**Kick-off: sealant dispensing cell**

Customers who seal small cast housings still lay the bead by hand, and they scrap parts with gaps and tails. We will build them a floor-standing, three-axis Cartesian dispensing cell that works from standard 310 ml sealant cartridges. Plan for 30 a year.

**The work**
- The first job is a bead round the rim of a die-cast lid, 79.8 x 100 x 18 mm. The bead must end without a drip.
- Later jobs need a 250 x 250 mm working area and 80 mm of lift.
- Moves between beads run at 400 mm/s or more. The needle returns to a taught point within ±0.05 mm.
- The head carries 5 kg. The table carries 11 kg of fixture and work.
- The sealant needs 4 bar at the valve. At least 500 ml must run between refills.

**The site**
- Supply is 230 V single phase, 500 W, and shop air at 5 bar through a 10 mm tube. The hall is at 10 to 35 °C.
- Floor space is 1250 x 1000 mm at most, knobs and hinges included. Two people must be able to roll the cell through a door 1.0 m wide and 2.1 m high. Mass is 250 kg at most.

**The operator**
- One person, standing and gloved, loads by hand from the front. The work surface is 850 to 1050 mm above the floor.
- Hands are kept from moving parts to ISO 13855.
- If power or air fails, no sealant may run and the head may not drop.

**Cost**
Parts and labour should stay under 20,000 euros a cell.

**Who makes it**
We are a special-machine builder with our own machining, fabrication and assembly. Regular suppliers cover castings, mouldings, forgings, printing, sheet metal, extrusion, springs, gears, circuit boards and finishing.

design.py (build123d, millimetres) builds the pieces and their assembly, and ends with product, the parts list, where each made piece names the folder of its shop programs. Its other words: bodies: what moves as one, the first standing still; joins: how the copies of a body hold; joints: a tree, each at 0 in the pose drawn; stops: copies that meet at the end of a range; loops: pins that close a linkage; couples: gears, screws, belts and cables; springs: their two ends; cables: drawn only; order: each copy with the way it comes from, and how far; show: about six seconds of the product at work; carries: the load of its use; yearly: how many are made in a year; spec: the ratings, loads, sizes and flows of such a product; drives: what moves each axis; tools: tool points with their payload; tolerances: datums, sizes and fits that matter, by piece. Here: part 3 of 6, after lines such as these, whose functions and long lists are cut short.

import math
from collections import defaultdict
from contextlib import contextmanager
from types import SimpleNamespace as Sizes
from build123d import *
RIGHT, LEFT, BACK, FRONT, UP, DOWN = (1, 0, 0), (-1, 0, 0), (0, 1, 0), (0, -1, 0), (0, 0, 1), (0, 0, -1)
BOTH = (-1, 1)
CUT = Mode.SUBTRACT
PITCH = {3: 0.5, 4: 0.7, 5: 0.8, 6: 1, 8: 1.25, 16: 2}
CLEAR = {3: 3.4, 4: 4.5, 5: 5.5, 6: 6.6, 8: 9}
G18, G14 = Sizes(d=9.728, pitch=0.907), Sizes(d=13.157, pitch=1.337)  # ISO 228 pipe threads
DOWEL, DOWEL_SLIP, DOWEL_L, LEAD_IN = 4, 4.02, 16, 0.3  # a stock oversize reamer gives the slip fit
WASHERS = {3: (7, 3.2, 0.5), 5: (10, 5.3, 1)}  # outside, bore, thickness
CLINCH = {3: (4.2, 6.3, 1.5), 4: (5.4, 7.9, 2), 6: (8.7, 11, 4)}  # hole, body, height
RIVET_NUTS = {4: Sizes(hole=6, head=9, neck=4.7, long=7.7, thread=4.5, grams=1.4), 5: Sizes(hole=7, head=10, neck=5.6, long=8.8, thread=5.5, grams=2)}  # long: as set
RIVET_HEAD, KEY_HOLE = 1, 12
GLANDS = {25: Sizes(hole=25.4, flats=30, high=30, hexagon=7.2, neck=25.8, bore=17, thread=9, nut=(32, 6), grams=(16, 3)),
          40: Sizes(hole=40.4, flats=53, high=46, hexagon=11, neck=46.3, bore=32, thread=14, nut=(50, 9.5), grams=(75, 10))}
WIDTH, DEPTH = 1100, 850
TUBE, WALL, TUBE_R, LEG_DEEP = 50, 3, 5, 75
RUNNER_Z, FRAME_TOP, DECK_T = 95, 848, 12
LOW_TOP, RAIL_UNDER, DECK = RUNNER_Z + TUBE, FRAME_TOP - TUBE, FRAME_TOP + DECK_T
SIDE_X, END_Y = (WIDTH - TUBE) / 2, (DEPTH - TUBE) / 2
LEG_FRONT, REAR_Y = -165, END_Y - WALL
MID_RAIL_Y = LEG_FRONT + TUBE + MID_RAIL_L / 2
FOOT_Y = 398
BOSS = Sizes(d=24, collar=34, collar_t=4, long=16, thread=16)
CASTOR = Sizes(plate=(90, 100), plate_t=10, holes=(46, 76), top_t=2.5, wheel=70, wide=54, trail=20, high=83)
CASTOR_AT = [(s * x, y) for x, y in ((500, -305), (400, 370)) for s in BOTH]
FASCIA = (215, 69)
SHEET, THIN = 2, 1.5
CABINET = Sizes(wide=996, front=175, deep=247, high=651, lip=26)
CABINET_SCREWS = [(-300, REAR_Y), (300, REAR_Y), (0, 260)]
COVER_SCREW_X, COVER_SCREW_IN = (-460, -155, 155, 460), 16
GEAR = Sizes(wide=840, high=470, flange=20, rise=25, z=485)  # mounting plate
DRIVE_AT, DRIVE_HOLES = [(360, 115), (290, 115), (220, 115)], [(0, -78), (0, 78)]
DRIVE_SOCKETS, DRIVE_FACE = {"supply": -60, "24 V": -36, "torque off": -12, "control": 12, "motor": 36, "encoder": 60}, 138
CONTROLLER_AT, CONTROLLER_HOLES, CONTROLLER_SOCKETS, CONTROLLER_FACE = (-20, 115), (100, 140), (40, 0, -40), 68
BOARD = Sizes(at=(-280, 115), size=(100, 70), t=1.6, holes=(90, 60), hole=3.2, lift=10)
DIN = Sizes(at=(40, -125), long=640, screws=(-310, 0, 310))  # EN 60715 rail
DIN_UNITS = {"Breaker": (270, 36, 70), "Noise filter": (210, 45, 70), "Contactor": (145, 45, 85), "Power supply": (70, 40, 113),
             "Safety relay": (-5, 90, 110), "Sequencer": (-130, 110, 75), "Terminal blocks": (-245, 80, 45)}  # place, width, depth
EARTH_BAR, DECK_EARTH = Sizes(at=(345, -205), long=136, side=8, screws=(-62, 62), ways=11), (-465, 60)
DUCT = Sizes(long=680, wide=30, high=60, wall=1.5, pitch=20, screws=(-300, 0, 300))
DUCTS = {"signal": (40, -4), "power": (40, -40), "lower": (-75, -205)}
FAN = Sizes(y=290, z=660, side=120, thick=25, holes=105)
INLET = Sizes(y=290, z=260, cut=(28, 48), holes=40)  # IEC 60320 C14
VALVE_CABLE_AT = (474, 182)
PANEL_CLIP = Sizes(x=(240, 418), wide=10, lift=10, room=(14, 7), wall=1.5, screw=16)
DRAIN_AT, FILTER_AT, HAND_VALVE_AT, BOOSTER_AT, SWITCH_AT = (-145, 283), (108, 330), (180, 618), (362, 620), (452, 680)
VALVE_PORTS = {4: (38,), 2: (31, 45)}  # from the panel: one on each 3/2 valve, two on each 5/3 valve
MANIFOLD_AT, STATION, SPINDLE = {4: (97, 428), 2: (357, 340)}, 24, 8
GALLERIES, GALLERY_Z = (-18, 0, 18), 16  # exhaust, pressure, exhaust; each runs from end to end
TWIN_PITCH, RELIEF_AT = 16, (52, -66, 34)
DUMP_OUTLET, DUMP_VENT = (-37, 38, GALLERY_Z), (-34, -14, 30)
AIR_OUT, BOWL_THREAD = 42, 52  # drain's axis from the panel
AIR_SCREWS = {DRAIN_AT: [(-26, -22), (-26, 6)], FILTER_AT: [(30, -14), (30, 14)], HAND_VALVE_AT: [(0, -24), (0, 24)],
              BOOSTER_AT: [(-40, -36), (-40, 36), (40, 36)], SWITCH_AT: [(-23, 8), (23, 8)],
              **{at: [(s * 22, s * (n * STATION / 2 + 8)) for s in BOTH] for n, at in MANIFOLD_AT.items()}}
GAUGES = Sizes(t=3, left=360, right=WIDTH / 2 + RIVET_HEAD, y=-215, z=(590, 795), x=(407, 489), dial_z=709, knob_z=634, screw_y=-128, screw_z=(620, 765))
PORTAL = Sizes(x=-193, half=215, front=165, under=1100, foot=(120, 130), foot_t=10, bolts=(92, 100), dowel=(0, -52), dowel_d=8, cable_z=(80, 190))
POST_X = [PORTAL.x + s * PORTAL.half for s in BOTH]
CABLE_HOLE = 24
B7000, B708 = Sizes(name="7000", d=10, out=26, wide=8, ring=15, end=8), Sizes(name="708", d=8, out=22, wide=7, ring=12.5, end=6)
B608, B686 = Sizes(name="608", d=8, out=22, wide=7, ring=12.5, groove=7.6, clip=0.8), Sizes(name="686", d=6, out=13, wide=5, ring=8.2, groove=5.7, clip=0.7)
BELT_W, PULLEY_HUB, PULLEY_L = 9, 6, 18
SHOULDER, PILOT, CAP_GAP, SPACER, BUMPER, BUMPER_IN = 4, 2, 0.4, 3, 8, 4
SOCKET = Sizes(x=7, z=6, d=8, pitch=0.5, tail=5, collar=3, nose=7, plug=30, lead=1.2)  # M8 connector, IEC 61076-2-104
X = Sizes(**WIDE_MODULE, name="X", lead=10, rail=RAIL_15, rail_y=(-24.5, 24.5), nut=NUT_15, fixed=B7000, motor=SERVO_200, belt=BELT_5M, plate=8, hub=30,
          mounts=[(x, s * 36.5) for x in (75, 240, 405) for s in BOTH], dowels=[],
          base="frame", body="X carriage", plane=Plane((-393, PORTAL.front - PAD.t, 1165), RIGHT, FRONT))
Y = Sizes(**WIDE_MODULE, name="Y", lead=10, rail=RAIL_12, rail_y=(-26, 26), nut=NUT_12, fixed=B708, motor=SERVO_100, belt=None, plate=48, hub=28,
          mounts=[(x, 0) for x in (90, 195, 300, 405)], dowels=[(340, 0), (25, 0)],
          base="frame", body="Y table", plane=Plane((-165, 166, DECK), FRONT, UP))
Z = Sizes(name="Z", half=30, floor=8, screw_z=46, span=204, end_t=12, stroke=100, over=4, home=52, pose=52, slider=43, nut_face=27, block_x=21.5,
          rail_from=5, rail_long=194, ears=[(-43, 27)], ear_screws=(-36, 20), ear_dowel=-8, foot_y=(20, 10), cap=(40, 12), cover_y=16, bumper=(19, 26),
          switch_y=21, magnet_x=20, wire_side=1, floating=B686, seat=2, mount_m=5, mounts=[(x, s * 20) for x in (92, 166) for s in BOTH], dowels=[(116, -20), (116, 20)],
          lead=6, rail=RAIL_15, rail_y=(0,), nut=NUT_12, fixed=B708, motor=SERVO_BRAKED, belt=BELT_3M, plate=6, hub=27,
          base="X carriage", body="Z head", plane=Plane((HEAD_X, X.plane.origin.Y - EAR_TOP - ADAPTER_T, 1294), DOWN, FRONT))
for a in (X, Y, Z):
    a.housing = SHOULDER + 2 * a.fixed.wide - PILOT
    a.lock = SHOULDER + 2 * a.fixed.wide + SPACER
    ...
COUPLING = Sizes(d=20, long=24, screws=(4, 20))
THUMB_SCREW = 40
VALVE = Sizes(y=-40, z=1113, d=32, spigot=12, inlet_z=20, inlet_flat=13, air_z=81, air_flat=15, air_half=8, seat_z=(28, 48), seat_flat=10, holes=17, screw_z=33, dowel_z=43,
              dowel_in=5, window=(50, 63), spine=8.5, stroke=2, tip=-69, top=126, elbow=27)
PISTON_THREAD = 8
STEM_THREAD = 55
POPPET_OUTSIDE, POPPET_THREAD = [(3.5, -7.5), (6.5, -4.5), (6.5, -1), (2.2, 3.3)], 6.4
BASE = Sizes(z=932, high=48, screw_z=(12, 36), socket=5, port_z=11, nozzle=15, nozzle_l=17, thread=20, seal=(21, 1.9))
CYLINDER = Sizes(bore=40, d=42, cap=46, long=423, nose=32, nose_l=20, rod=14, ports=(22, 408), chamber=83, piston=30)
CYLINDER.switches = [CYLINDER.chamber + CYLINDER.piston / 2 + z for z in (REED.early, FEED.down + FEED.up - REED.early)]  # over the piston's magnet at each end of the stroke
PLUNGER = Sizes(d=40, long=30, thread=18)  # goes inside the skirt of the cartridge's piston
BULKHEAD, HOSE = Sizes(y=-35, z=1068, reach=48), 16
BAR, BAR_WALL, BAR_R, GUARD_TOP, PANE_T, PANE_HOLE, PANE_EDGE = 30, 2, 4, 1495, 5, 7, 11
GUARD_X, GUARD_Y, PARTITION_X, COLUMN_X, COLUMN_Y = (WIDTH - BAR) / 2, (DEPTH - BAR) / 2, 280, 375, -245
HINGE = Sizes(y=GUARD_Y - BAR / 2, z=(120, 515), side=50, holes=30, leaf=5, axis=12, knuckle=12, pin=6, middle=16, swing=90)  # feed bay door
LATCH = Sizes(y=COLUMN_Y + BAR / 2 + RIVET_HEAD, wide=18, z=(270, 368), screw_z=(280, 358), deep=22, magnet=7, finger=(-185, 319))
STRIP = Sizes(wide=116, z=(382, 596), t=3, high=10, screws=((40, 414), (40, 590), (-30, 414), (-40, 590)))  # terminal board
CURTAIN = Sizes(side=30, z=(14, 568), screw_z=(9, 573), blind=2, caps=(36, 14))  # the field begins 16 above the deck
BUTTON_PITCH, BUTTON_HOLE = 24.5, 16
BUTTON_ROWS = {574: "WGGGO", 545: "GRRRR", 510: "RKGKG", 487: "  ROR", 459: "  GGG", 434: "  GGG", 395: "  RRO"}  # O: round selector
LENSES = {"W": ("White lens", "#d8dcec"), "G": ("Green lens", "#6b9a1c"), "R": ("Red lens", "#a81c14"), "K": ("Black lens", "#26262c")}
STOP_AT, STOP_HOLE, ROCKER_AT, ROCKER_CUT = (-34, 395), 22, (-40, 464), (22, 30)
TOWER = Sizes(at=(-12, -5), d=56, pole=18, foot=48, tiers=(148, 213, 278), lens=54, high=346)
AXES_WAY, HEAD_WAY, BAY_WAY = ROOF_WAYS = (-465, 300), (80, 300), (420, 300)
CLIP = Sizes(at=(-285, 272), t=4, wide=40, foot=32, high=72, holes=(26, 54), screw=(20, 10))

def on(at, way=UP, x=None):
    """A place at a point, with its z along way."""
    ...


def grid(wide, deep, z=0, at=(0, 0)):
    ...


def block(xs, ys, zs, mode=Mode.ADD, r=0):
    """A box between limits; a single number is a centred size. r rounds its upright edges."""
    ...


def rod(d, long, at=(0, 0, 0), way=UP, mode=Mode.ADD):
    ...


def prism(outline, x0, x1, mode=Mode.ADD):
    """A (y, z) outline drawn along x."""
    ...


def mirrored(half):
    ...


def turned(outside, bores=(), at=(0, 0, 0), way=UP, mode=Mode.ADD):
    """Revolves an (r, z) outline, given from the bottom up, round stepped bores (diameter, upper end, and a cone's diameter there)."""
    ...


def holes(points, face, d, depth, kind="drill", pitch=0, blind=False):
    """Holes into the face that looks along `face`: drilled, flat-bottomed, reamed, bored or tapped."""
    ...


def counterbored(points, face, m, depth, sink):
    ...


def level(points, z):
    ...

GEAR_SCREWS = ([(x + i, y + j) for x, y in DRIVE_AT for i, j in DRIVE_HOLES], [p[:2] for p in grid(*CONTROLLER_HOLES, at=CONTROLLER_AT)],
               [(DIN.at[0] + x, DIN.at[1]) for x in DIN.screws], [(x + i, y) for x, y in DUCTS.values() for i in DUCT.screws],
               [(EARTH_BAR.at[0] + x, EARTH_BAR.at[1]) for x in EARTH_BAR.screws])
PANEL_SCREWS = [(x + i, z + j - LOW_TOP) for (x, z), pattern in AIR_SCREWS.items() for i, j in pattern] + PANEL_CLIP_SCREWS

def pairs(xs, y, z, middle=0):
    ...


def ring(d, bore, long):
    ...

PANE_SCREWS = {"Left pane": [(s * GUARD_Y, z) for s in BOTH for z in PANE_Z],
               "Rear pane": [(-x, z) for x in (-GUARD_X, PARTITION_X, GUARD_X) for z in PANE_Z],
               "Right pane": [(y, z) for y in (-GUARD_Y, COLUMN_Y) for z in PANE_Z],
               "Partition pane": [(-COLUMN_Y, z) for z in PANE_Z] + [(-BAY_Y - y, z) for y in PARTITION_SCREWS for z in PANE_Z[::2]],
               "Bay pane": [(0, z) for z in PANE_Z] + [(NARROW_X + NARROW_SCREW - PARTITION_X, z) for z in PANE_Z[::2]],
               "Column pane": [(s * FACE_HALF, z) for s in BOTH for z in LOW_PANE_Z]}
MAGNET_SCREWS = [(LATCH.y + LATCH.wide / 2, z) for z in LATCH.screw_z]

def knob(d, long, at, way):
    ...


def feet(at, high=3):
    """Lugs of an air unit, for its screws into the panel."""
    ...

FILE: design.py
def make_drain_cover():
    with BuildPart() as cover:
        turned([(11, 26), (11, 42), (28, 46), (31, 50), (31, 60)], [(G14.d, 51), (BOWL_THREAD, 60)], (0, 0, AIR_OUT), FRONT)
    return cover.part


def make_drain_bowl():
    with BuildPart() as bowl:
        turned([(BOWL_THREAD / 2, 52), (BOWL_THREAD / 2, 60), (31, 60), (31, 88), (37, 90), (37, 122), (33, 134), (20, 143), (8, 145), (8, 163)], at=(0, 0, AIR_OUT), way=FRONT)
    return bowl.part


def stations(count):
    return [(k - (count - 1) / 2) * STATION for k in range(count)]


def make_valve_manifold(count):
    end = count * STATION / 2
    with BuildPart() as manifold:
        block(58, 2 * end + 4, (0, 24))
        feet(MANIFOLD_AT[count])
        for y in stations(count):
            block((-36, 32), (y - 9, y + 9), (24, 52))
            block(22, (y - 6, y + 6), (52, 53))
            rod(SPINDLE, 26, (-36, y, 38), LEFT)  # armature tube
            holes([(32, y, z) for z in VALVE_PORTS[count]], RIGHT, G18.d, 8)
        for s in BOTH:
            holes([(x, s * (end + 2), GALLERY_Z) for x in GALLERIES], (0, s, 0), G18.d, 8)
    return manifold.part


def make_valve_coils(count):
    with BuildPart() as coils:
        block((-88, -70), count * STATION + 8, (14, 46), r=3)  # wiring duct
        for y in stations(count):
            block((-70, -36), (y - 11, y + 11), (22, 54), r=2)
            rod(8, 3, (-48, y, 54))
            rod(SPINDLE, 26, (-36, y, 38), LEFT, CUT)
    return coils.part


def make_filter_regulator():
    with BuildPart() as unit:
        block(42, (-36, 22), (0, 54), r=4)
        feet(FILTER_AT)
        turned([(18, 36), (18, 48), (16, 48), (16, 108), (10, 120), (4, 121), (4, 130)], at=(0, 0, 30), way=FRONT)
        rod(G18.d, 9, (0, -8, 54), DOWN, CUT)
        for s in BOTH:
            holes([(s * 21, 6, 30)], (s, 0, 0), G14.d, 11)
    return unit.part


def make_dump_valve():
    """All air leaves the filter through it. Without current it shuts the supply and vents its outlet."""
    x, y, z = DUMP_OUTLET
    with BuildPart() as valve:
        block((-62, -21), (-14, 22), (10, 50), r=3)
        knob(38, 42, (-62, 6, 30), LEFT)
        rod(G14.d, 8, (-21, 6, 30), RIGHT)
        block((x - 20, x), (14, y + 7), (z - 7, z + 7), r=3)  # push-in outlet
        rod(8, 14, DUMP_OUTLET, LEFT, CUT)
        rod(G18.d, 8, DUMP_VENT, BACK, CUT)
    return valve.part


def make_hand_valve():
    with BuildPart() as valve:
        block(30, 26, (0, 40), r=4)
        feet(HAND_VALVE_AT)
        rod(14, 84, (-42, 0, 28), RIGHT)
        rod(SPINDLE, 6, (0, 0, 40))
        for s in BOTH:
            rod(16, 36, (s * 40, -18, 28), BACK)  # push-in tees
    return valve.part


def make_hand_valve_knob():
    with BuildPart() as handle:
        with BuildSketch(Plane.XY.offset(40)):
            RectangleRounded(32, 32, 6, rotation=45)
        extrude(amount=8)
        block(38, 9, (48, 58), r=3)
        rod(SPINDLE, 6, (0, 0, 40), mode=CUT)
    return handle.part


def make_booster():
    with BuildPart() as booster:
        for xs in ((-98, -22), (22, 98)):
            prism([(y, z + 30) for y, z in mirrored([(19, -27), (27, -19), (27, 19), (19, 27)])], *xs)
        block(44, 54, (0, 58))
        rod(SPINDLE, 12, (0, 0, 58))
        feet(BOOSTER_AT)
        block((-26, 52), (-76, -56), (22, 46))
        rod(18, 34, (-14, -26, 34), FRONT)
        rod(16, 56, (-18, 26, 40), BACK)  # silencer
        rod(G18.d, 9, (40, -66, 46), DOWN, CUT)
        rod(G18.d, 8, (-14, -76, 34), BACK, CUT)
        rod(G18.d, 6.5, RELIEF_AT, LEFT, CUT)
    return booster.part


def make_booster_knob():
    with BuildPart() as handle:
        knob(38, 26, (0, 0, 58), UP)
        rod(SPINDLE, 12, (0, 0, 58), mode=CUT)
    return handle.part


def make_pressure_switch():
    with BuildPart() as switch:
        block(32, 44, (0, 36), r=3)
        feet(SWITCH_AT)
        rod(G18.d, 9, (0, -6, 36), DOWN, CUT)
    return switch.part


# ---------------------------------------------------------------- bought: electrics

def make_servo_drive():
    with BuildPart() as drive:
        block(42, 170, (0, 3))
        block(42, 144, (0, 130), r=2)
        for y in DRIVE_SOCKETS.values():
            block(14, (y - 10, y + 10), (130, DRIVE_FACE))
        with Locations((-21, 0, 55)), GridLocations(1, 12, 1, 11):
            Box(12, 6, 90, mode=CUT)
        holes(level(DRIVE_HOLES, 3), UP, 5, 3)
    return drive.part


def make_motion_controller():
    wide, high = CONTROLLER_HOLES
    with BuildPart() as controller:
        block(wide + 20, high + 14, (0, 3), r=3)
        block(wide + 20, high - 14, (0, 60), r=3)
        for x in CONTROLLER_SOCKETS:
            block((x - 7, x + 7), 90, (60, CONTROLLER_FACE))
        holes(grid(wide, high, 3), UP, 5, 3)
    return controller.part


def make_din_rail():
    with BuildPart() as rail:
        prism(mirrored([(13.5, 0), (13.5, 6.5), (17.5, 6.5), (17.5, 7.5), (12.5, 7.5), (12.5, 1)]), -DIN.long / 2, DIN.long / 2)
        holes([(x, 0, 1) for x in DIN.screws], UP, 5.2, 1)
    return rail.part


def make_din_unit(name):
    _, wide, deep = DIN_UNITS[name]
    with BuildPart() as unit:
        prism(mirrored([(45, 3), (45, deep - 14), (23, deep - 14), (23, deep)]), -wide / 2, wide / 2)
        prism(mirrored([(15.5, 0), (15.5, 6.5), (17.5, 6.5), (17.5, 7.5)]), -wide, wide, CUT)
        with Locations((0, 0, deep - 14)), GridLocations(10, 68, int(wide / 10), 2):  # terminals
            Box(5, 6, 6, mode=CUT)
    return unit.part


def make_wiring_duct():
    with BuildPart() as duct:
        block(DUCT.long, DUCT.wide, (0, DUCT.high))
        block(DUCT.long, DUCT.wide - 2 * DUCT.wall, (DUCT.wall, DUCT.high), CUT)
        with Locations((0, 0, DUCT.high)), GridLocations(DUCT.pitch, 1, DUCT.long // DUCT.pitch, 1):
            Box(8, DUCT.wide, 1.6 * DUCT.high, mode=CUT)
        holes([(x, 0, DUCT.wall) for x in DUCT.screws], UP, 5.5, DUCT.wall)
    return duct.part


def make_cable_clip():
    """Holds two cables that run along x."""
    c = PANEL_CLIP
    with BuildPart() as clip:
        block(c.wide, (0, c.screw + c.wide / 2), (0, 3))
        block(c.wide, c.room[1], (0, c.lift))
        for grow, mode in ((2 * c.wall, Mode.ADD), (0, CUT)):
            with BuildSketch(Plane((0, 0, c.lift), BACK, RIGHT)):
                SlotOverall(c.room[0] + grow, c.room[1] + grow)
            extrude(amount=c.wide / 2, both=True, mode=mode)
        holes([(0, c.screw, 3)], UP, CLEAR[4], 3)
    return clip.part


def make_earth_bar():
    with BuildPart() as bar:
        block(EARTH_BAR.long, EARTH_BAR.side + 2, (0, EARTH_BAR.side))
        holes([(x, 0, EARTH_BAR.side) for x in EARTH_BAR.screws], UP, CLEAR[4], EARTH_BAR.side)
        with Locations((0, 0, EARTH_BAR.side)), GridLocations(10, 1, EARTH_BAR.ways, 1):
            Hole(2, 3)
    return bar.part


def make_earth_lug():
    with BuildPart() as lug:
        block((-5, 16), 9, (0, 1), r=4)
        rod(4.3, 1, mode=CUT)
    return lug.part


def make_fan():
    with BuildPart() as fan:
        block(FAN.side, FAN.side, (0, FAN.thick), r=6)
        rod(FAN.side - 5, FAN.thick, mode=CUT)
        rod(44, FAN.thick - 2, (0, 0, 2))
        with Locations((0, 0, FAN.thick - 1.5)), PolarLocations(39, 4, 45):  # struts
            Box(42, 5, 3)
        with Locations((0, 0, 11)), PolarLocations(37, 7):
            Box(36, 22, 1.5, rotation=(40, 0, 0))
        holes(grid(FAN.holes, FAN.holes), DOWN, 4, FAN.thick)
    return fan.part


def make_mains_inlet():
    with BuildPart() as inlet:
        block(INLET.holes + 10, INLET.cut[1] + 10, (0, 3), r=5)
        block(INLET.cut[0] - 0.6, INLET.cut[1] - 0.6, (-26, 0))
        block(24, (-21, -4), (-14, 3), CUT, r=3)
        block(19, (8, 21), (3, 7))
        holes([(s * INLET.holes / 2, 0, 3) for s in BOTH], UP, CLEAR[3], 3)
    return inlet.part


def make_terminal_board():
    with BuildPart() as strips:
        block(STRIP.wide, STRIP.z, (0, STRIP.t), r=3)
        for z in BUTTON_ROWS:
            block(STRIP.wide - 6, (z - 8, z + 8), (STRIP.t, STRIP.high))
        block(STRIP.wide / 3, (406, 423), (STRIP.t, 2 * STRIP.high), r=2)  # bus coupler
        holes(level(STRIP.screws, STRIP.t), UP, 4, STRIP.t)
    return strips.part


def make_push_button(selector=False):
    with BuildPart() as button:
        rod(BUTTON_HOLE, 14, way=DOWN)
        block(11, 11, (-36, -14))
        if selector:
            rod(19, 7)
            block(5, 17, (7, 17), r=2)
        else:
            block(24, 22, (0, 7), r=1)
            block(16, 13, (4, 7), CUT)
    return button.part


def make_lens():
    with BuildPart() as lens:
        block(16, 13, (4, 9), r=1)
    return lens.part


def make_stop_button():
    with BuildPart() as button:
        turned([(9, -47), (9, -13), (STOP_HOLE / 2, -13), (STOP_HOLE / 2, 0), (14.75, 0), (14.75, 9), (12, 11), (SPINDLE / 2, 11), (SPINDLE / 2, 19)])
    return button.part


def make_stop_head():
    with BuildPart() as head:
        turned([(9, 11), (9, 19), (20, 21), (20, 33)], [(SPINDLE, 19), (0, 33)])
        fillet(head.edges().sort_by(Axis.Z)[-1], 6)
    return head.part


def make_rocker_switch():
    wide, high = ROCKER_CUT
    with BuildPart() as switch:
        block(wide + 3, high + 4, (0, 2), r=2)
        block(wide - 0.4, high - 0.4, (-20, 0))
        prism(mirrored([(high / 2 - 0.5, -SHEET - 6), (high / 2 + 0.7, -SHEET)]), -5, 5)  # snap wings
        prism([(-12, 2), (12, 2), (12, 8), (0, 4), (-12, 3.5)], -9, 9)
    return switch.part


def make_tower_body():
    r, pole = TOWER.d / 2, TOWER.pole / 2
    tiers = [p for z in TOWER.tiers for p in ((r, z), (r - 4, z), (r - 4, z + TOWER.lens), (r, z + TOWER.lens))]
    with BuildPart() as tower:
        turned([(pole, -14), (pole, 0), (14, 0), (14, 5), (pole, 6), (pole, TOWER.foot - 14), (15, TOWER.foot - 10), (17, TOWER.foot), (r - 3, TOWER.foot + 2), (r, TOWER.foot + 6),
                *tiers, (r, TOWER.high - 3), (r - 3, TOWER.high)], [(12, TOWER.foot), (0, TOWER.high)])
    return tower.part


def make_tower_lens():
    return ring(TOWER.d, TOWER.d - 8, TOWER.lens)


def make_hinge_base():
    """The pin lies along y; the open door lies against the lug above it."""
    h, top = HINGE, PANE_T + HINGE.leaf
    with BuildPart() as leaf:
        block((h.knuckle / 2 + 0.4, h.side / 2), h.side, (0, top))
        block((0, h.knuckle), h.middle, (h.axis - h.pin + 1, top))
        block((PANE_T - h.axis, 0), h.middle, (h.axis, 2 * h.axis))
        rod(h.knuckle, h.middle, (0, -h.middle / 2, h.axis), BACK)
        rod(h.pin, h.side, (0, -h.side / 2, h.axis), BACK)
        holes(pairs([h.holes / 2], h.holes / 2, top), UP, CLEAR[5], top)
    return leaf.part


def make_hinge_leaf():
    h, top, gap = HINGE, PANE_T + HINGE.leaf, HINGE.middle / 2 + 0.1
    with BuildPart() as leaf:
        block((-h.side / 2, -h.holes / 2), (0, gap), (PANE_T, top))
        block((-h.side / 2, -h.knuckle / 2 - 0.4), (gap, h.side / 2), (PANE_T, top))
        block((-h.knuckle, 0), (gap, h.side / 2), (h.axis - h.pin + 1, top))
        rod(h.knuckle, h.side / 2 - gap, (0, gap, h.axis), BACK)
        rod(h.pin + 0.1, h.side, (0, 0, h.axis), BACK, CUT)
        holes([(-h.holes / 2, h.holes / 2, top)], UP, CLEAR[5], h.leaf)
        mirror(about=Plane.XZ)
    return leaf.part


def make_door_switch():
    with BuildPart() as switch:
        block((LATCH.y, LATCH.y + LATCH.wide), LATCH.z, (-LATCH.magnet - LATCH.deep, -LATCH.magnet), r=2)
        counterbored([(LATCH.y + LATCH.wide, z, -BAR / 2 - RIVET_HEAD) for z in LATCH.screw_z], RIGHT, 4, LATCH.wide, LATCH.wide - 5)
    return switch.part


def make_door_magnet():
    with BuildPart() as magnet:
        block((LATCH.y, LATCH.y + LATCH.wide), LATCH.z, (-LATCH.magnet, 0), r=2)
        holes(level(MAGNET_SCREWS, 0), UP, 4, LATCH.magnet)
    return magnet.part


def make_light_curtain():
    """Its back lies on x = 0 and its window looks along x."""
    side, (low, high) = CURTAIN.side, CURTAIN.z
    with BuildPart() as bar:
        block((0, side - 0.5), side - 1, CURTAIN.z, r=4)
        for zs in ((low, low + CURTAIN.caps[0]), (high - CURTAIN.caps[1], high)):  # end caps
            block((0, side), side, zs, r=3)
        block((side - 1.5, side), 14, (low + CURTAIN.blind, high - CURTAIN.blind), CUT)
        block((0, 3), 20, (CURTAIN.screw_z[0] - 7, CURTAIN.screw_z[1] + 7))
        holes([(3, 0, z) for z in CURTAIN.screw_z], RIGHT, 5, 3)
    return bar.part


# ---------------------------------------------------------------- list of pieces

PIECES = {}
STEEL, SHEET_STEEL, ALU, PROFILE = "mild steel S235", "steel DC01", "aluminium 6061-T6", "aluminium 6063-T6"
WHITE, SILVER, BLACK, COPPER = "#f1f2ee paint", "anodised aluminium", "black plastic", "#8a4a2a anodised aluminium"


def made(material, finish, *names, **more):
    for name in names:
        PIECES[name] = {"folder": name.lower().replace(" ", "_"), "material": material, "finish": finish, **more}


def bought(name, sold_as, material, finish, grams, threads=(), **more):
    PIECES[name] = {"bought": sold_as, "material": material, "finish": finish, "grams": grams, **({"threads": list(threads)} if threads else {}), **more}


def male(d, pitch, at, way, long):
    return {"male": True, "d": d, "pitch": pitch, "from": list(at), "to": list(Vector(at) + Vector(way) * long)}


def female(*sizes):
    return {**male(*sizes), "male": False}


ORIGIN = (0, 0, 0)
made(STEEL, WHITE, "Runner", "Front leg", "Gauge leg", "Rear leg", "Low front rail", "Low rear rail", "Low middle rail", "Deck rail", "Deck side rail", "Deck rib",
     "Tube cap", "Fascia", "Castor plate", "Foot boss", "Portal foot", "Portal post", "Beam", "Beam cap", "Axis pad")
made(STEEL, WHITE, "Gauge plate", "Carrier bracket", "Column roof")
made(SHEET_STEEL, WHITE, "Cabinet floor", "Cabinet roof", "Rear cover", "Mounting plate", "Carrier tray", "Control box", "Control box floor", "Control face")
made(SHEET_STEEL, "#dcded8 paint", "Air panel")
made(STEEL, "zinc steel", "Cable bracket")
made(ALU, "#76787c anodised aluminium", "Deck")
made(ALU, "#74747a anodised aluminium", "Feed back plate")
made(ALU, "black anodised aluminium", "Z motor plate")
made(PROFILE, SILVER, *[f"{a} {part}" for a in "XY" for part in ("body", "cover")])
made(ALU, SILVER, "Z body", "Z cover", "X bearing cap")
made(ALU, SILVER, *[f"{a} {part}" for a in "XYZ" for part in ("bearing housing", "slider")], "End block", "Z end block", "X motor plate", "Coupling housing", "Z adapter",
     "Head plate", "Valve mount", "Table", "Fixture rail", "Fixture stop", "Feed foot", "Cylinder block", "Cartridge base", "Holder saddle", "Holder clamp")
made("aluminium 5052-H32", SILVER, "Axis end cap")
made(ALU, "#4a5880 anodised aluminium", "Cartridge holder")
made("PA12", "white plastic", "X belt guard")
made("PA12", BLACK, "Z belt guard")
made("stainless steel 303", "stainless steel", "Large spacer", "Small spacer")
made(ALU, SILVER, "Plunger", threads=[female(CYLINDER.rod, 1.5, (0, 0, PLUNGER.long), DOWN, PLUNGER.thread)])
made("PTFE", "white plastic", "Valve seat", "Seal housing", "Stem seal", "Tip seal")
made(ALU, COPPER, "Valve body", threads=[male(24, 1, (0, 0, 2.5), UP, 7.5), female(10, 1, (0, 0, 50), DOWN, 8.5), female(28, 1, (0, 0, 118), DOWN, 7.3)])
made(ALU, SILVER, "Outlet cap", threads=[female(24, 1, (0, 0, 11.5), DOWN, 10.8), female(8, 1, (0, 0, -23), UP, 12)])
made(ALU, COPPER, "Valve end cap", threads=[male(28, 1, (0, 0, 111), UP, 5)])
made("stainless steel 303", "stainless steel", "Valve piston", threads=[female(3, 0.5, (0, 0, 58.9), UP, PISTON_THREAD)])
made("stainless steel 303", "stainless steel", "Valve stem", threads=[male(3, 0.5, (0, 0, -2.3), UP, 4.3), male(3, 0.5, (0, 0, 65), DOWN, 65 - STEM_THREAD)])
made("stainless steel 303", "stainless steel", "Valve poppet", threads=[female(3, 0.5, (0, 0, 3.3), DOWN, POPPET_THREAD)])
made("spring steel", "black steel", "Valve spring")
made("brass C360", "brass", "Gland nut", threads=[male(10, 1, (0, 0, 43.5), UP, 5.4)])
made("brass C360", "nickel", "Tip adapter", threads=[male(8, 1, (0, 0, -14), DOWN, 8.4), male(10, 1, (0, 0, -37), UP, 5.4)])
made("brass C360", "nickel", "Tip nut", threads=[female(10, 1, (0, 0, -32), DOWN, 6.3)])
made(STEEL, WHITE, "Post cap", "Plain post", "Side post", "Corner post", "Front post", "Hinge post", "Latch post", "Column left post", "Column right post",
     "Bay rear rail", "Bay front rail", "Column cross rail", *[f"{side} {part}" for side in ("Left", "Rear", "Partition", "Right", "Column") for part in ("sill", "top rail")])
made("PC", "clear", *PANE_SCREWS, "Bay door")
made("FR4", "green", "Output board")

for a in (X, Y, Z):
    n, rail, nut, motor = a.name, a.rail, a.nut, a.motor
    screw_set = f"ball screw and nut {nut.screw} x {a.lead}, ground C5, thread {a.span} long"
    servo = f"AC servo motor {motor.watts} W 200 V, {motor.torque} N m, 3000 rpm, 17-bit absolute encoder" + (", 24 V spring brake 0.32 N m" if a is Z else "")
    bought(f"{n} rail", f"profile rail miniature {rail.size}, {a.rail_long} long", "bearing steel", "ground steel", round(rail.grams[0] * a.rail_long))
    bought(f"{n} rail block", f"carriage for profile rail miniature {rail.size}, standard", "bearing steel", "ground steel", rail.grams[1],
           [female(3, 0.5, p, DOWN, 4) for p in grid(*rail.holes, rail.top)])
    bought(f"{n} ball screw", screw_set, "bearing steel", "bright steel", round(0.0061 * nut.screw ** 2 * a.span), [male(a.fixed.d, 1, (0, 0, 1 - a.hub), UP, a.hub - a.lock + 1)])
    bought(f"{n} ball nut", screw_set, "bearing steel", "grey steel", nut.grams)
    bought(f"{n} motor stator", servo, "aluminium", "black paint", motor.grams[0])
    bought(f"{n} motor rotor", servo, "steel", "bright steel", motor.grams[1])
    if a.belt:
        belt = a.belt
        bought(f"{n} belt", f"timing belt HTD {belt.pitch}M, {BELT_W} wide, {2 * belt.centres + belt.teeth * belt.pitch} long", "rubber", "black rubber", 2 * belt.pitch, flexible=True)
        for name, bore in (("screw", a.fixed.end), ("motor", motor.shaft)):
            bought(f"{n} {name} pulley", f"timing pulley HTD {belt.pitch}M, {belt.teeth} teeth, bore {bore}", "aluminium 6061", "aluminium", 6 * belt.pitch,
                   [female(3, 0.5, (bore / 2, 0, PULLEY_HUB / 2), RIGHT, (belt.hub - bore) / 2)])
for b, grams in ((B7000, 20), (B708, 12)):
    for part, share in (("inner", 0.3), ("outer", 0.7)):
        bought(f"Bearing {b.name} {part} ring", f"angular contact ball bearing {b.name}, {b.d} x {b.out} x {b.wide}", "bearing steel", "bright steel", round(grams * share))
for b in (B608, B686):
    PIECES[f"Bearing {b.name} inner ring"] = PIECES[f"Bearing {b.name} outer ring"] = {"bought": f"BEARING {b.name}"}
    bought(f"Circlip {b.d}", f"external circlip DIN 471 {b.d} x {b.clip}", "spring steel", "black steel", 0.1 if b is B686 else 0.16, flexible=True)
PIECES.update({"Lock nut M10 with thread lock": {"bought": "ISO4035 M10x1"}, "Lock nut M8 with thread lock": {"bought": "ISO4035 M8x1"},
               "Foot nut": {"bought": "ISO4035 M16"}, "Earth nut": {"bought": "ISO4032 M4"}, "Hinge nut": {"bought": "ISO4032 M5"},
               "Stop nut": {"bought": "ISO4032 M3", "finish": "brass"}, "Dowel": {"bought": f"ISO2338 {DOWEL}x{DOWEL_L}"}, "Portal dowel": {"bought": "ISO2338 8x20"},
               "Magnet": {"bought": "MAGNET 6x3"}})
PIECES.update({f"Washer M{m}": {"bought": f"ISO7089 M{m}"} for m in WASHERS} | {f"Clinch nut M{m}": {"bought": f"CLINCH M{m}"} for m in CLINCH})
for m, n in RIVET_NUTS.items():
    bought(f"Rivet nut M{m}", f"steel rivet nut M{m} with flat head, as set", "steel", "zinc steel", n.grams, [female(m, PITCH[m], (0, 0, -n.long), UP, n.thread)])
for m, g in GLANDS.items():
    bought(f"Cable gland M{m}", f"cable gland M{m} x 1.5, multi-hole seal, nylon", "PA6", BLACK, g.grams[0], [male(m, 1.5, ORIGIN, DOWN, g.thread)])
    bought(f"Cable gland nut M{m}", f"lock nut M{m} x 1.5, nylon", "PA6", BLACK, g.grams[1], [female(m, 1.5, ORIGIN, UP, g.nut[1])])
bought("Earth stud", "weld stud M4 x 8, ISO 13918 PT", "steel", "copper", 1, [male(4, 0.7, (0, 0, 1), UP, 8)])
O_RINGS = {"P4": (3.8, 1.9), "P8": (7.8, 1.9), "P16": (15.8, 2.4), "P21": (20.8, 2.4)}  # JIS B 2401
PIECES.update({f"O ring {size}": {"bought": f"ORING {bore}x{cord}", "material": "rubber FKM"} for size, (bore, cord) in O_RINGS.items()})
BUMPERS = {"Z bumper": 9, "Short bumper": 12, "Long bumper": 22}
for name, long in BUMPERS.items():
    bought(name, f"urethane bumper 90 Shore A, {long} long, to press into a hole of {BUMPER}", "rubber", "black rubber", 1)
BUSHINGS = {"Deck bushing": (40, DECK_T), "Small deck bushing": (20, DECK_T), "Bracket bushing": (16, CLIP.t), "Post bushing": (CABLE_HOLE, WALL)}
for name, (d, wall) in BUSHINGS.items():
    bought(name, f"rubber grommet for a {d} mm hole, {wall} mm wall", "rubber", "black rubber", round(d * (wall + 4) / 100, 1))
bought("Coupling", "flexible shaft coupling 20 x 24, bores 6 and 8, 1.5 N m", "aluminium", "aluminium", 15,
       [female(3, 0.5, (COUPLING.d / 2, 0, z), LEFT, long) for z, long in zip(COUPLING.screws, (7, 6))])
bought("Proximity switch", "magnetic proximity switch 24 V, home and overtravel", "PA6", BLACK, 4)
bought("Switch socket", "panel connector M8, 4 pins, with leads, 30 V", "brass", "nickel", 4,
       [male(SOCKET.d, SOCKET.pitch, ORIGIN, DOWN, SOCKET.tail), male(SOCKET.d, 1, (0, 0, SOCKET.collar), UP, SOCKET.nose)])
bought("Switch plug", "cable connector M8, 4 pins, straight, 30 V", "TPU", BLACK, 4, [female(SOCKET.d, 1, (0, 0, SOCKET.collar + 1), UP, SOCKET.nose - 1)])
for name in ("Carrier link", "Carrier fixed end", "Carrier moving end"):
    bought(name, f"cable carrier chain 16 x 28, pitch 30: {name[8:]}", "PA6", BLACK, 7)
bought("Levelling foot", "levelling foot M16 x 100, steel base 62, 800 kg", "steel", "zinc steel", 380, [male(16, 2, (0, 0, 125), DOWN, 90)])
bought("Castor fork", "twin-wheel castor 70, plate 66 x 96, 100 kg", "steel", "black paint", 260)
bought("Castor wheels", "twin-wheel castor 70, plate 66 x 96, 100 kg", "PA6", BLACK, 150)
bought("Clamp thumb screw", f"knurled thumb screw M5 x {THUMB_SCREW}", "stainless steel 303", "stainless steel", 14, [male(5, 0.8, ORIGIN, DOWN, THUMB_SCREW)])
bought("Workpiece", "die-cast lid that takes the bead", "aluminium", "#77797e paint", 130, prop=True)
bought("Cartridge", "sealant cartridge 310 ml", "HDPE", "#8a7068 plastic", 330, [male(BASE.nozzle, 1.5, ORIGIN, DOWN, BASE.nozzle_l)])
bought("Needle", "dispensing needle 16 gauge, Luer hub", "stainless steel 304", "stainless steel", 0.15)
bought("Needle hub", "dispensing needle 16 gauge, Luer hub", "PP", "grey plastic", 0.2)
bought("Valve elbow", "hose elbow G1/8, DN6, 50 bar", "stainless steel 316", "stainless steel", 45, [male(G18.d, G18.pitch, ORIGIN, LEFT, 7), male(13, 1, (VALVE.elbow - VALVE.inlet_flat, 0, 34), DOWN, 12)])
bought("Bulkhead elbow", "bulkhead hose elbow G1/4, DN6, 50 bar", "stainless steel 316", "stainless steel", 85,
       [male(G14.d, G14.pitch, ORIGIN, LEFT, 15), male(13, 1, (BULKHEAD.reach, 0, 34), DOWN, 12)])
bought("Hose nut", "crimped swivel end for PTFE hose DN8", "brass", "brass", 45, [female(13, 1, ORIGIN, UP, 12)])
bought("Hose ferrule", "crimped swivel end for PTFE hose DN8", "stainless steel 304", "stainless steel", 30)
bought("Fluid tee", "twin hose tee G1/4, DN6, 50 bar", "stainless steel 316", "stainless steel", 190, [female(G14.d, G14.pitch, ORIGIN, RIGHT, 12)])
bought("Check valve", "check valve G1/4 with hose end, 50 bar", "stainless steel 316", "stainless steel", 60, [male(G14.d, G14.pitch, ORIGIN, DOWN, 9)])
bought("Valve air fitting", "push-in fitting M5, 4 mm tube, 10 bar", "brass", "nickel", 7, [male(5, 0.8, ORIGIN, DOWN, 4)])
bought("Valve air elbow", "push-in elbow M5, 4 mm tube, 10 bar", "PBT-GF30", BLACK, 5, [male(5, 0.8, ORIGIN, DOWN, 2.8)])
for name, sold_as, grams in (*[(f"Air fitting {d}", f"push-in fitting G1/8, {d} mm tube, 10 bar", 2 * d) for d in (6, 8, 10)],
                             ("Port plug", "blanking plug G1/8", 7), ("Silencer", "sintered silencer G1/8", 9)):
    bought(name, sold_as, "brass", "brass", grams, [male(G18.d, G18.pitch, ORIGIN, DOWN, 6)])
bought("Air elbow 8", "push-in swivel elbow G1/8, 8 mm tube, 10 bar", "PBT-GF30", BLACK, 13, [male(G18.d, G18.pitch, ORIGIN, DOWN, 6)])
bought("Main air fitting", "push-in fitting G1/4, 10 mm tube, 10 bar", "PBT-GF30", BLACK, 18, [male(G14.d, G14.pitch, ORIGIN, DOWN, 8)])
bought("Twin air fitting", "push-in Y fitting G1/4, two 10 mm tubes, 10 bar", "PBT-GF30", BLACK, 28, [male(G14.d, G14.pitch, ORIGIN, DOWN, 8)])
bought("Tube plug", "blanking plug for a push-in fitting, 8 mm, 10 bar", "PBT-GF30", BLACK, 3)
bought("Relief valve", "safety valve G1/8, set to 8 bar, 600 l/min, with hand vent", "brass", "brass", 25, [male(G18.d, G18.pitch, ORIGIN, DOWN, 6)])
bought("Vent label", "printed self-adhesive label 50 x 25: booster holds air after shutdown, let it off by hand at the valve above", "PVC", "yellow plastic", 1)
bought("Speed controller", "one-way throttle elbow G1/8, 6 mm tube, 10 bar", "PBT-GF30", "#33415e plastic", 18, [male(G18.d, G18.pitch, ORIGIN, DOWN, 6)])
AIR_CYLINDER = "round air cylinder 40 x 250, magnetic piston, 628 N at 5 bar"
bought("Feed cylinder", AIR_CYLINDER, "stainless steel 304", "stainless steel", 900,
       [male(CYLINDER.nose, 2, ORIGIN, DOWN, CYLINDER.nose_l)] + [female(G18.d, G18.pitch, (CYLINDER.d / 2, 0, z), LEFT, 8) for z in CYLINDER.ports])
bought("Feed rod", AIR_CYLINDER, "steel", "chrome", 620, [male(CYLINDER.rod, 1.5, ORIGIN, UP, 26)])
bought("Rod nut", "thin nut M14 x 1.5", "steel", "zinc steel", 14, [female(CYLINDER.rod, 1.5, ORIGIN, UP, 7)])
bought("Reed switch", "cylinder reed switch 24 V", "PA6", "#8c8e92 plastic", 8)
bought("Switch band", "band clip for a switch on a 40 mm cylinder", "stainless steel 304", "stainless steel", 5, flexible=True)
for name, d, thread in (("Panel gauge", 52, male(45, 1.5, ORIGIN, DOWN, 22)), ("Gauge", 38, male(G18.d, G18.pitch, ORIGIN, DOWN, 8))):
    bought(f"{name} case", f"pressure gauge {d}, 10 bar", "steel", "#2c2e36 paint", d, [thread])
    bought(f"{name} dial", f"pressure gauge {d}, 10 bar", "aluminium", "white paint", 5)
bought("Feed regulator", "panel pressure regulator 0.5 to 7 bar, reverse-flow type, 6 mm tube", "PA6", BLACK, 160, [male(30, 1.5, (0, 0, -GAUGES.t), UP, 13)])
RING_NUTS = {"Gauge nut": (45, 52, 6, 1.5), "Regulator nut": (30, 39, 6, 1.5), "Button nut": (BUTTON_HOLE, 20, 4, 1), "Stop button nut": (STOP_HOLE, 29, 6, 1.5),
             "Tower nut": (TOWER.pole, 28, 6, 1.5)}  # thread, outside, height, pitch
for name, (m, d, high, pitch) in RING_NUTS.items():
    bought(name, f"knurled panel ring M{m} x {pitch}", "PA6", BLACK, round(d / 10), [female(m, pitch, ORIGIN, UP, high)])
DRAIN = "automatic drain set G1/4, 10 bar"
bought("Drain bracket", DRAIN, "PA6", BLACK, 50)
bought("Drain tee", DRAIN, "brass", "brass", 140, [female(G14.d, G14.pitch, (0, 38, AIR_OUT), FRONT, 10), female(G14.d, G14.pitch, (30, 0, AIR_OUT), LEFT, 10),
                                                   male(G14.d, G14.pitch, (0, -26, AIR_OUT), FRONT, 10)])
bought("Drain cover", DRAIN, "aluminium", "aluminium", 90, [female(G14.d, G14.pitch, (0, -26, AIR_OUT), FRONT, 14), female(BOWL_THREAD, 1.5, (0, -60, AIR_OUT), BACK, 9)])
bought("Drain bowl", DRAIN, "PC", "#35584a plastic", 300, [male(BOWL_THREAD, 1.5, (0, -60, AIR_OUT), BACK, 8)])
for name, count, kind in (("Head", 4, "3/2"), ("Feed", 2, "5/3, exhaust centre")):
    sold_as = f"manifold of {count} solenoid valves {kind}, G1/8, 24 V 1.5 W"
    ports = [female(G18.d, G18.pitch, (32, y, z), LEFT, 8) for y in stations(count) for z in VALVE_PORTS[count]]
    ports += [female(G18.d, G18.pitch, (x, s * (count * STATION / 2 + 2), GALLERY_Z), (0, -s, 0), 8) for s in BOTH for x in GALLERIES]
    bought(f"{name} valve manifold", sold_as, "aluminium", "#9a9c9e paint", 170 * count, ports)
    bought(f"{name} valve coils", sold_as, "PA6", BLACK, 70 * count)
AIR_SET = "filter, regulator and 24 V dump valve set G1/4, 10 bar"
bought("Filter regulator", AIR_SET, "aluminium", "#a9a8a2 paint", 380,
       [female(G18.d, G18.pitch, (0, -8, 54), DOWN, 9)] + [female(G14.d, G14.pitch, (s * 21, 6, 30), (-s, 0, 0), 11) for s in BOTH])
bought("Dump valve", AIR_SET, "PA6", BLACK, 220, [male(G14.d, G14.pitch, (-21, 6, 30), RIGHT, 8), female(G18.d, G18.pitch, DUMP_VENT, BACK, 8)])
bought("Hand valve", "twin hand bleed valve, 8 mm tubes in, 4 mm out", "PA6", BLACK, 90)
bought("Hand valve knob", "twin hand bleed valve, 8 mm tubes in, 4 mm out", "PA6", "#b0301c plastic", 10)
bought("Booster", "air booster regulator 2:1, G1/8", "aluminium", "#77777a paint", 1100,
       [female(G18.d, G18.pitch, (40, -66, 46), DOWN, 9), female(G18.d, G18.pitch, (-14, -76, 34), BACK, 8), female(G18.d, G18.pitch, RELIEF_AT, LEFT, 6.5)])
bought("Booster knob", "air booster regulator 2:1, G1/8", "PA6", BLACK, 25)
bought("Pressure switch", "air pressure switch 24 V, 10 bar", "PA6", BLACK, 80, [female(G18.d, G18.pitch, (0, -6, 36), DOWN, 9)])
bought("Servo drive", "AC servo drive 230 V 200 W, 5 A peak, two-channel safe torque off, 24 V logic input, 1 A brake output", "PC", "#3a3c40 plastic", 800)
bought("Motion controller", "three-axis motion controller 24 V 8 W, 16 inputs, 16 outputs, RS-232", "steel", "#50545a paint", 600)
bought("DIN rail", f"top-hat rail EN 60715 35 x 7.5, {DIN.long} long", "steel", "zinc steel", 210)
for name, sold_as, finish, grams in (("Breaker", "two-pole circuit breaker 230 V 6 A", "white plastic", 220), ("Noise filter", "mains filter 230 V 6 A", "zinc steel", 250),
                                     ("Contactor", "contactor 9 A with mirror contact, coil 24 V", "grey plastic", 350), ("Power supply", "power supply 230 V to 24 V 120 W", "aluminium", 600),
                                     ("Safety relay", "configurable safety relay 24 V, 12 safe inputs, 4 two-channel outputs with delay", "yellow plastic", 380),
                                     ("Sequencer", "PLC 24 V, 32 inputs, 32 outputs, RS-232 and RS-485", "grey plastic", 450),
                                     ("Terminal blocks", "terminal block row 2.5 mm2", "grey plastic", 160)):
    bought(name, f"{sold_as}, with DIN rail clip", "PA6 V0", finish, grams)
bought("Terminal board", "remote I/O terminal board 24 V, 32 inputs, 32 outputs, RS-485, spring clamps", "PA6 V0", "grey plastic", 220)
bought("Wiring duct", f"slotted wiring duct {DUCT.wide} x {DUCT.high}, {DUCT.long} long", "PVC", "grey plastic", 170)
bought("Cable clip", "nylon stand-off clip for two 6 mm cables, M4", "PA6", "white plastic", 2)
bought("Earth bar", "earth terminal bar, 11 ways", "brass", "brass", 85)
bought("Earth lug", "ring terminal M4, 1.5 mm2", "copper", "tin", 1)
bought("Standoff", "hexagon standoff M3 x 10, male and female", "brass", "nickel", 2, [male(3, 0.5, ORIGIN, DOWN, 6), female(3, 0.5, (0, 0, BOARD.lift), DOWN, 7)])
bought("Fan", "fan 120 x 25, 24 V 3 W", "PBT-GF30", BLACK, 160, [female(4, 0.7, p, UP, 12) for p in grid(FAN.holes, FAN.holes)])
bought("Mains inlet", "IEC C14 inlet with two-pole switch and fuse, 250 V 10 A", "PA6 V0", BLACK, 35)
bought("Push button", "lit push button 16 mm, 24 V", "PA6", BLACK, 9, [male(BUTTON_HOLE, 1, ORIGIN, DOWN, 14)])
bought("Selector switch", "selector switch 16 mm, 24 V", "PA6", BLACK, 11, [male(BUTTON_HOLE, 1, ORIGIN, DOWN, 14)])
for name, colour in LENSES.values():
    bought(name, "lit push button 16 mm, 24 V", "PC", f"{colour} plastic", 1)
STOP = "emergency stop button 22 mm, 40 mm mushroom, 2 NC"
bought("Emergency stop body", STOP, "PA6", BLACK, 40, [male(STOP_HOLE, 1.5, ORIGIN, DOWN, 13)])
bought("Emergency stop head", STOP, "PA6", "#c0392b plastic", 14)
bought("Rocker switch", "snap-in rocker switch 22 x 30, control on, 24 V", "PA6", BLACK, 12)
TOWER_LENSES = {"Green tower lens": "#3f8f45", "Amber tower lens": "#f2a20c", "Red tower lens": "#b8261a"}
bought("Tower body", "LED signal tower 56, three tiers, 24 V 3 W", "ABS", "white plastic", 330, [male(TOWER.pole, 1.5, ORIGIN, DOWN, 14)])
for name, colour in TOWER_LENSES.items():
    bought(name, "LED signal tower 56, three tiers, 24 V 3 W", "PC", f"{colour} plastic", 30)
for name, grams in (("Hinge base", 75), ("Hinge leaf", 50)):
    bought(name, "guard door hinge 50 x 50, 5 mm offset, 90 degree stop", "zinc", "black paint", grams)
DOOR_SWITCH = "coded magnetic safety switch 24 V, 18 N holding force"
bought("Door switch", DOOR_SWITCH, "PA6", BLACK, 70)
bought("Door magnet", DOOR_SWITCH, "stainless steel 304", "black paint", 45, [female(4, 0.7, p, DOWN, LATCH.magnet) for p in level(MAGNET_SCREWS, 0)])
bought("Light curtain", "safety light curtain bar, type 4, 550 mm field, 14 mm resolution, 10 ms, 24 V 3 W", "aluminium", "#26262c paint", 550)

# ---------------------------------------------------------------- assembly, in the order of work

PLACES, BODIES, JOINS, STEPS, FRAMES = defaultdict(list), defaultdict(list, frame=[]), [], [[]], [Location()]
SCREWS = {"ISO4762": "Cap screw", "ISO7380": "Button screw", "ISO4026": "Set screw"}
GUARD_MEMBERS = {}  # each post and rail with its middle line
EARTH_STUDS = {"frame": on((TUBE / 2 - SIDE_X, 110, FRAME_TOP - TUBE / 2), RIGHT), "portal": on((POST_X[0], PORTAL.front + LEG_DEEP, DECK + 45), BACK, LEFT),
               "guard": on((AXES_WAY[0] + 60, GUARD_Y - BAR / 2, DECK + BAR / 2), FRONT, LEFT), "cover": on((-400, CABINET.front + CABINET.deep, 420), FRONT, DOWN)}


def world(point):
    return (FRAMES[-1] * Pos(*point)).position


def heading(way):
    return [round(v, 6) for v in world(way) - world(ORIGIN)]


def place(piece, spots, body="frame"):
    """Gives a piece copies at these spots of the frame in hand, and returns their names."""
    names = []
    for spot in spots if isinstance(spots, list) else [spots]:
        PLACES[piece].append(FRAMES[-1] * (spot if isinstance(spot, Location) else Pos(*spot)))
        names.append(f"{piece}-{len(PLACES[piece])}")
    BODIES[body] += names
    return names


def step(names, way=UP, travel=80, **how):
    STEPS[-1].append({"put": names, **(how or {"from": heading(way), "travel": travel})})
    return names


def put(piece, spots=ORIGIN, way=UP, travel=80, body="frame", **how):
    return step(place(piece, spots, body), way, travel, **how)


def screws(m, long, points, way=UP, body="frame", standard="ISO4762", travel=0, locked=False, **how):
    """Screws that ride on an axis, or hold a motor, get thread lock."""
    name = f"{SCREWS[standard]} M{m}x{long}" + " with thread lock" * (locked or body not in ("frame", "door"))
    PIECES[name] = {"bought": f"{standard} M{m}x{long}"}
    return put(name, [on(p, way) for p in points], way, travel or long + 2, body, **how)


def button_screws(*sizes, **more):
    return screws(*sizes, **more, standard="ISO7380")


def join(how, these, those):
    """Joins the copies pair by pair, or all to a single one."""
    count = max(len(these), len(those))
    JOINS.extend([these[k * len(these) // count], those[k * len(those) // count], how] for k in range(count))
    return these


def clinch_nuts(m, points, way, sheet, body="frame", travel=20):
    """Pressed into the face that looks along `way`; the screws come from the other side."""
    join("press", put(f"Clinch nut M{m}", [on(p, way) for p in points], way, travel, body), sheet)


def rivet_nuts(m, points, way=UP, tube=None):
    """Set in a tube's wall; on the guard, in whichever of its members is there."""
    nuts = put(f"Rivet nut M{m}", [on(p, way) for p in points], way, 20)
    join("crimp", nuts, tube or [min(GUARD_MEMBERS, key=lambda name: GUARD_MEMBERS[name].distance_to(world(p))) for p in points])


def washered(m, long, points, way, body):
    put(f"Washer M{m}", [on(p, way) for p in points], way, long + 2, body)
    screws(m, long, [Vector(p) + Vector(way) * WASHERS[m][2] for p in points], way, body, locked=True)


def earth_stud(name, piece):
    """A weld stud of its own for the piece's earth wire."""
    with frame(EARTH_STUDS[name]):
        join("weld", put("Earth stud", travel=20), piece)
        put("Earth lug", (0, 0, 1), travel=20)
        put("Earth nut", (0, 0, 2), travel=20)


def gland(m, at, wall=SHEET, dome_path=None, **nut_way):
    """The dome points along z from a wall's face; the lock nut lies behind the wall."""
    with frame(at):
        put(f"Cable gland M{m}", **({"path": dome_path} if dome_path else {"travel": 40}))
    put(f"Cable gland nut M{m}", at * on((0, 0, -wall), DOWN), **nut_way)


@contextmanager
def frame(location):
    FRAMES.append(FRAMES[-1] * location)
    yield
    FRAMES.pop()


@contextmanager
def group(name, way=UP, travel=200, **how):
    """What is built aside, and then comes in as one."""
    STEPS.append([])
    yield
    steps = STEPS.pop()
    STEPS[-1].append({"group": name, "steps": steps})
    step(["@" + name], way, travel, **how)


ALONG_Y, UPRIGHT = Rot(0, 0, 90), Rot(0, -90, 0)


def build_frame():
    low, top, leg_y = RUNNER_Z + TUBE / 2, FRAME_TOP - TUBE / 2, LEG_FRONT + LEG_DEEP / 2
    runners = put("Runner", [Pos(s * SIDE_X, 0, low) * ALONG_Y for s in BOTH])
    front = join("weld", put("Low front rail", (0, LEG_FRONT + TUBE / 2, low)), runners)
    rear = join("weld", put("Low rear rail", (0, REAR_Y, low)), runners)
    join("weld", put("Low middle rail", Pos(0, MID_RAIL_Y, low) * ALONG_Y), front + rear)
    join("weld", put("Foot boss", grid(2 * SIDE_X, 2 * FOOT_Y, RUNNER_Z), DOWN), runners)
    join("weld", put("Castor plate", level(CASTOR_AT, RUNNER_Z - CASTOR.plate_t), DOWN), runners + rear + rear)
    legs = join("weld", put("Front leg", Pos(-SIDE_X, leg_y, LOW_TOP) * UPRIGHT) + put("Gauge leg", Pos(SIDE_X, leg_y, LOW_TOP) * UPRIGHT), runners)
    rear_legs = join("weld", put("Rear leg", [Pos(s * SIDE_X, REAR_Y, (LOW_TOP + RAIL_UNDER) / 2) * UPRIGHT for s in BOTH]), runners)
    sides = join("weld", put("Deck side rail", [Pos(s * SIDE_X, 0, top) * ALONG_Y for s in BOTH]), legs)
    rails = put("Deck rail", [(0, s * END_Y, top) for s in BOTH])
    ribs = put("Deck rib", [Pos(x, 0, top) * ALONG_Y for x in POST_X])
    join("weld", rails[:1], sides + ribs)
    join("weld", rails[1:], sides + ribs + rear_legs)
    for s in BOTH:
        join("weld", put("Tube cap", [on((i * SIDE_X, s * (DEPTH / 2 - WALL), low), (0, s, 0)) for i in BOTH], (0, s, 0)), runners)
        join("weld", put("Tube cap", [on((s * (WIDTH / 2 - WALL), i * END_Y, top), (s, 0, 0)) for i in BOTH], (s, 0, 0)), rails)
    join("weld", put("Fascia", on(((WIDTH - FASCIA[0]) / 2, -DEPTH / 2, FRAME_TOP - FASCIA[1] / 2), FRONT), FRONT), rails[:1])
    earth_stud("frame", sides[:1])
    castors = [Pos(x, y, RUNNER_Z - CASTOR.plate_t) * Rot(0, 0, 180 * (x < 0)) for x, y in CASTOR_AT]
    for at in castors:
        step(place("Castor fork", at) + place("Castor wheels", at), DOWN)
    screws(8, 12, [p for at in CASTOR_AT for p in grid(*CASTOR.holes, RUNNER_Z - CASTOR.plate_t - CASTOR.top_t, at)], DOWN)
    for k, (x, y, _) in enumerate(grid(2 * SIDE_X, 2 * FOOT_Y)):
        with group(f"foot {k + 1}", DOWN, 60):
            put("Levelling foot", (x, y, 0))
            put("Foot nut", (x, y, RUNNER_Z - BOSS.collar_t - 8))


GEAR_FRAME = on((0, CABINET.front + SHEET + GEAR.rise, GEAR.z), BACK, LEFT)


def air_frame(at):
    return on((at[0], CABINET.front, at[1]), FRONT)


def build_cabinet():
    rear, top, side = CABINET.front + CABINET.deep, LOW_TOP + CABINET.high, CABINET.wide / 2
    drives, controller, rail, ducts, earth = GEAR_SCREWS
    with group("cabinet", BACK, 300):
        with frame(air_frame((0, LOW_TOP))):
            panel = put("Air panel")
            clinch_nuts(4, level(PANEL_SCREWS, -SHEET), DOWN, panel)
        clinch_nuts(3, pairs([side - SHEET], INLET.holes / 2, INLET.z, INLET.y), LEFT, panel)
        with group("mounting plate", BACK, 260), frame(GEAR_FRAME):
            plate = join("weld", put("Mounting plate", ALONG_Y.inverse()), panel)  # spot welds
            clinch_nuts(4, level(drives + controller + rail + ducts + earth, -SHEET), DOWN, plate)
            clinch_nuts(3, grid(*BOARD.holes, -SHEET, BOARD.at), DOWN, plate)
        for name, z, s in (("Cabinet floor", LOW_TOP, 1), ("Cabinet roof", top, -1)):
            with group(name.lower(), (0, 0, -s)):
                lid = join("weld", put(name, on((0, CABINET.front, z), (0, 0, s), BACK)), panel)  # stitch welds
                clinch_nuts(4, [(x, rear - SHEET, z + s * COVER_SCREW_IN) for x in COVER_SCREW_X], FRONT, lid)
                if s > 0:
                    clinch_nuts(6, level(CABINET_SCREWS, LOW_TOP + SHEET), UP, lid)
        with frame(GEAR_FRAME):
            put("Servo drive", level(DRIVE_AT, 0), travel=240)
            put("Motion controller", (*CONTROLLER_AT, 0), travel=240)
            screws(4, 8, level(drives + controller, 3))
            din = put("DIN rail", (*DIN.at, 0), travel=240)
            button_screws(4, 6, level(rail, 1))
            put("Wiring duct", level(DUCTS.values(), 0), travel=240)
            button_screws(4, 6, level(ducts, DUCT.wall))
            put("Earth bar", (*EARTH_BAR.at, 0), travel=240)
            screws(4, 14, level(earth, EARTH_BAR.side))
            for name, (x, _, _) in DIN_UNITS.items():
                join("snap", put(name, (x, DIN.at[1], 0), travel=240), din)
            put("Standoff", grid(*BOARD.holes, at=BOARD.at))
            put("Output board", (*BOARD.at, BOARD.lift), travel=240)
            screws(3, 6, grid(*BOARD.holes, BOARD.lift + BOARD.t, BOARD.at))
    screws(6, 10, level(CABINET_SCREWS, LOW_TOP - WALL), DOWN, travel=70)
    for at in ROOF_WAYS:
        gland(40, on((*at, top - SHEET), DOWN, BACK), path=[[0, 0, 16], [0, -180, 0], [0, 0, -80]])
    gland(25, on((VALVE_CABLE_AT[0], CABINET.front + SHEET, VALVE_CABLE_AT[1]), BACK, UP), dome_path=[[0, 40, 0], [-100, 0, 40], [0, 300, 0]], way=FRONT)
    put("Fan", on((side - SHEET, FAN.y, FAN.z), LEFT), BACK, 220)
    button_screws(4, 10, [(side, y, z) for y, z, _ in grid(FAN.holes, FAN.holes, at=(FAN.y, FAN.z))], RIGHT)
    put("Mains inlet", on((side, INLET.y, INLET.z), RIGHT), RIGHT)
    button_screws(3, 8, pairs([side + 3], INLET.holes / 2, INLET.z, INLET.y), RIGHT)
    at = on((0, rear, LOW_TOP + CABINET.high / 2), BACK, LEFT)
    with group("rear cover", BACK):
        earth_stud("cover", put("Rear cover", at))
    with frame(at):
        button_screws(4, 6, [(x, s * (CABINET.high / 2 - COVER_SCREW_IN), THIN) for x in COVER_SCREW_X for s in BOTH])


def gauge(at, name="Gauge"):
    case, dial = step(place(f"{name} case", at) + place(f"{name} dial", at))
    join("glue", [dial], [case])


def air_unit(at, *parts):
    unit = step([name for part in parts for name in place(part, ORIGIN)])
    screws(4, 8, level(AIR_SCREWS[at], 3))
    return unit[1:2], unit[:1]
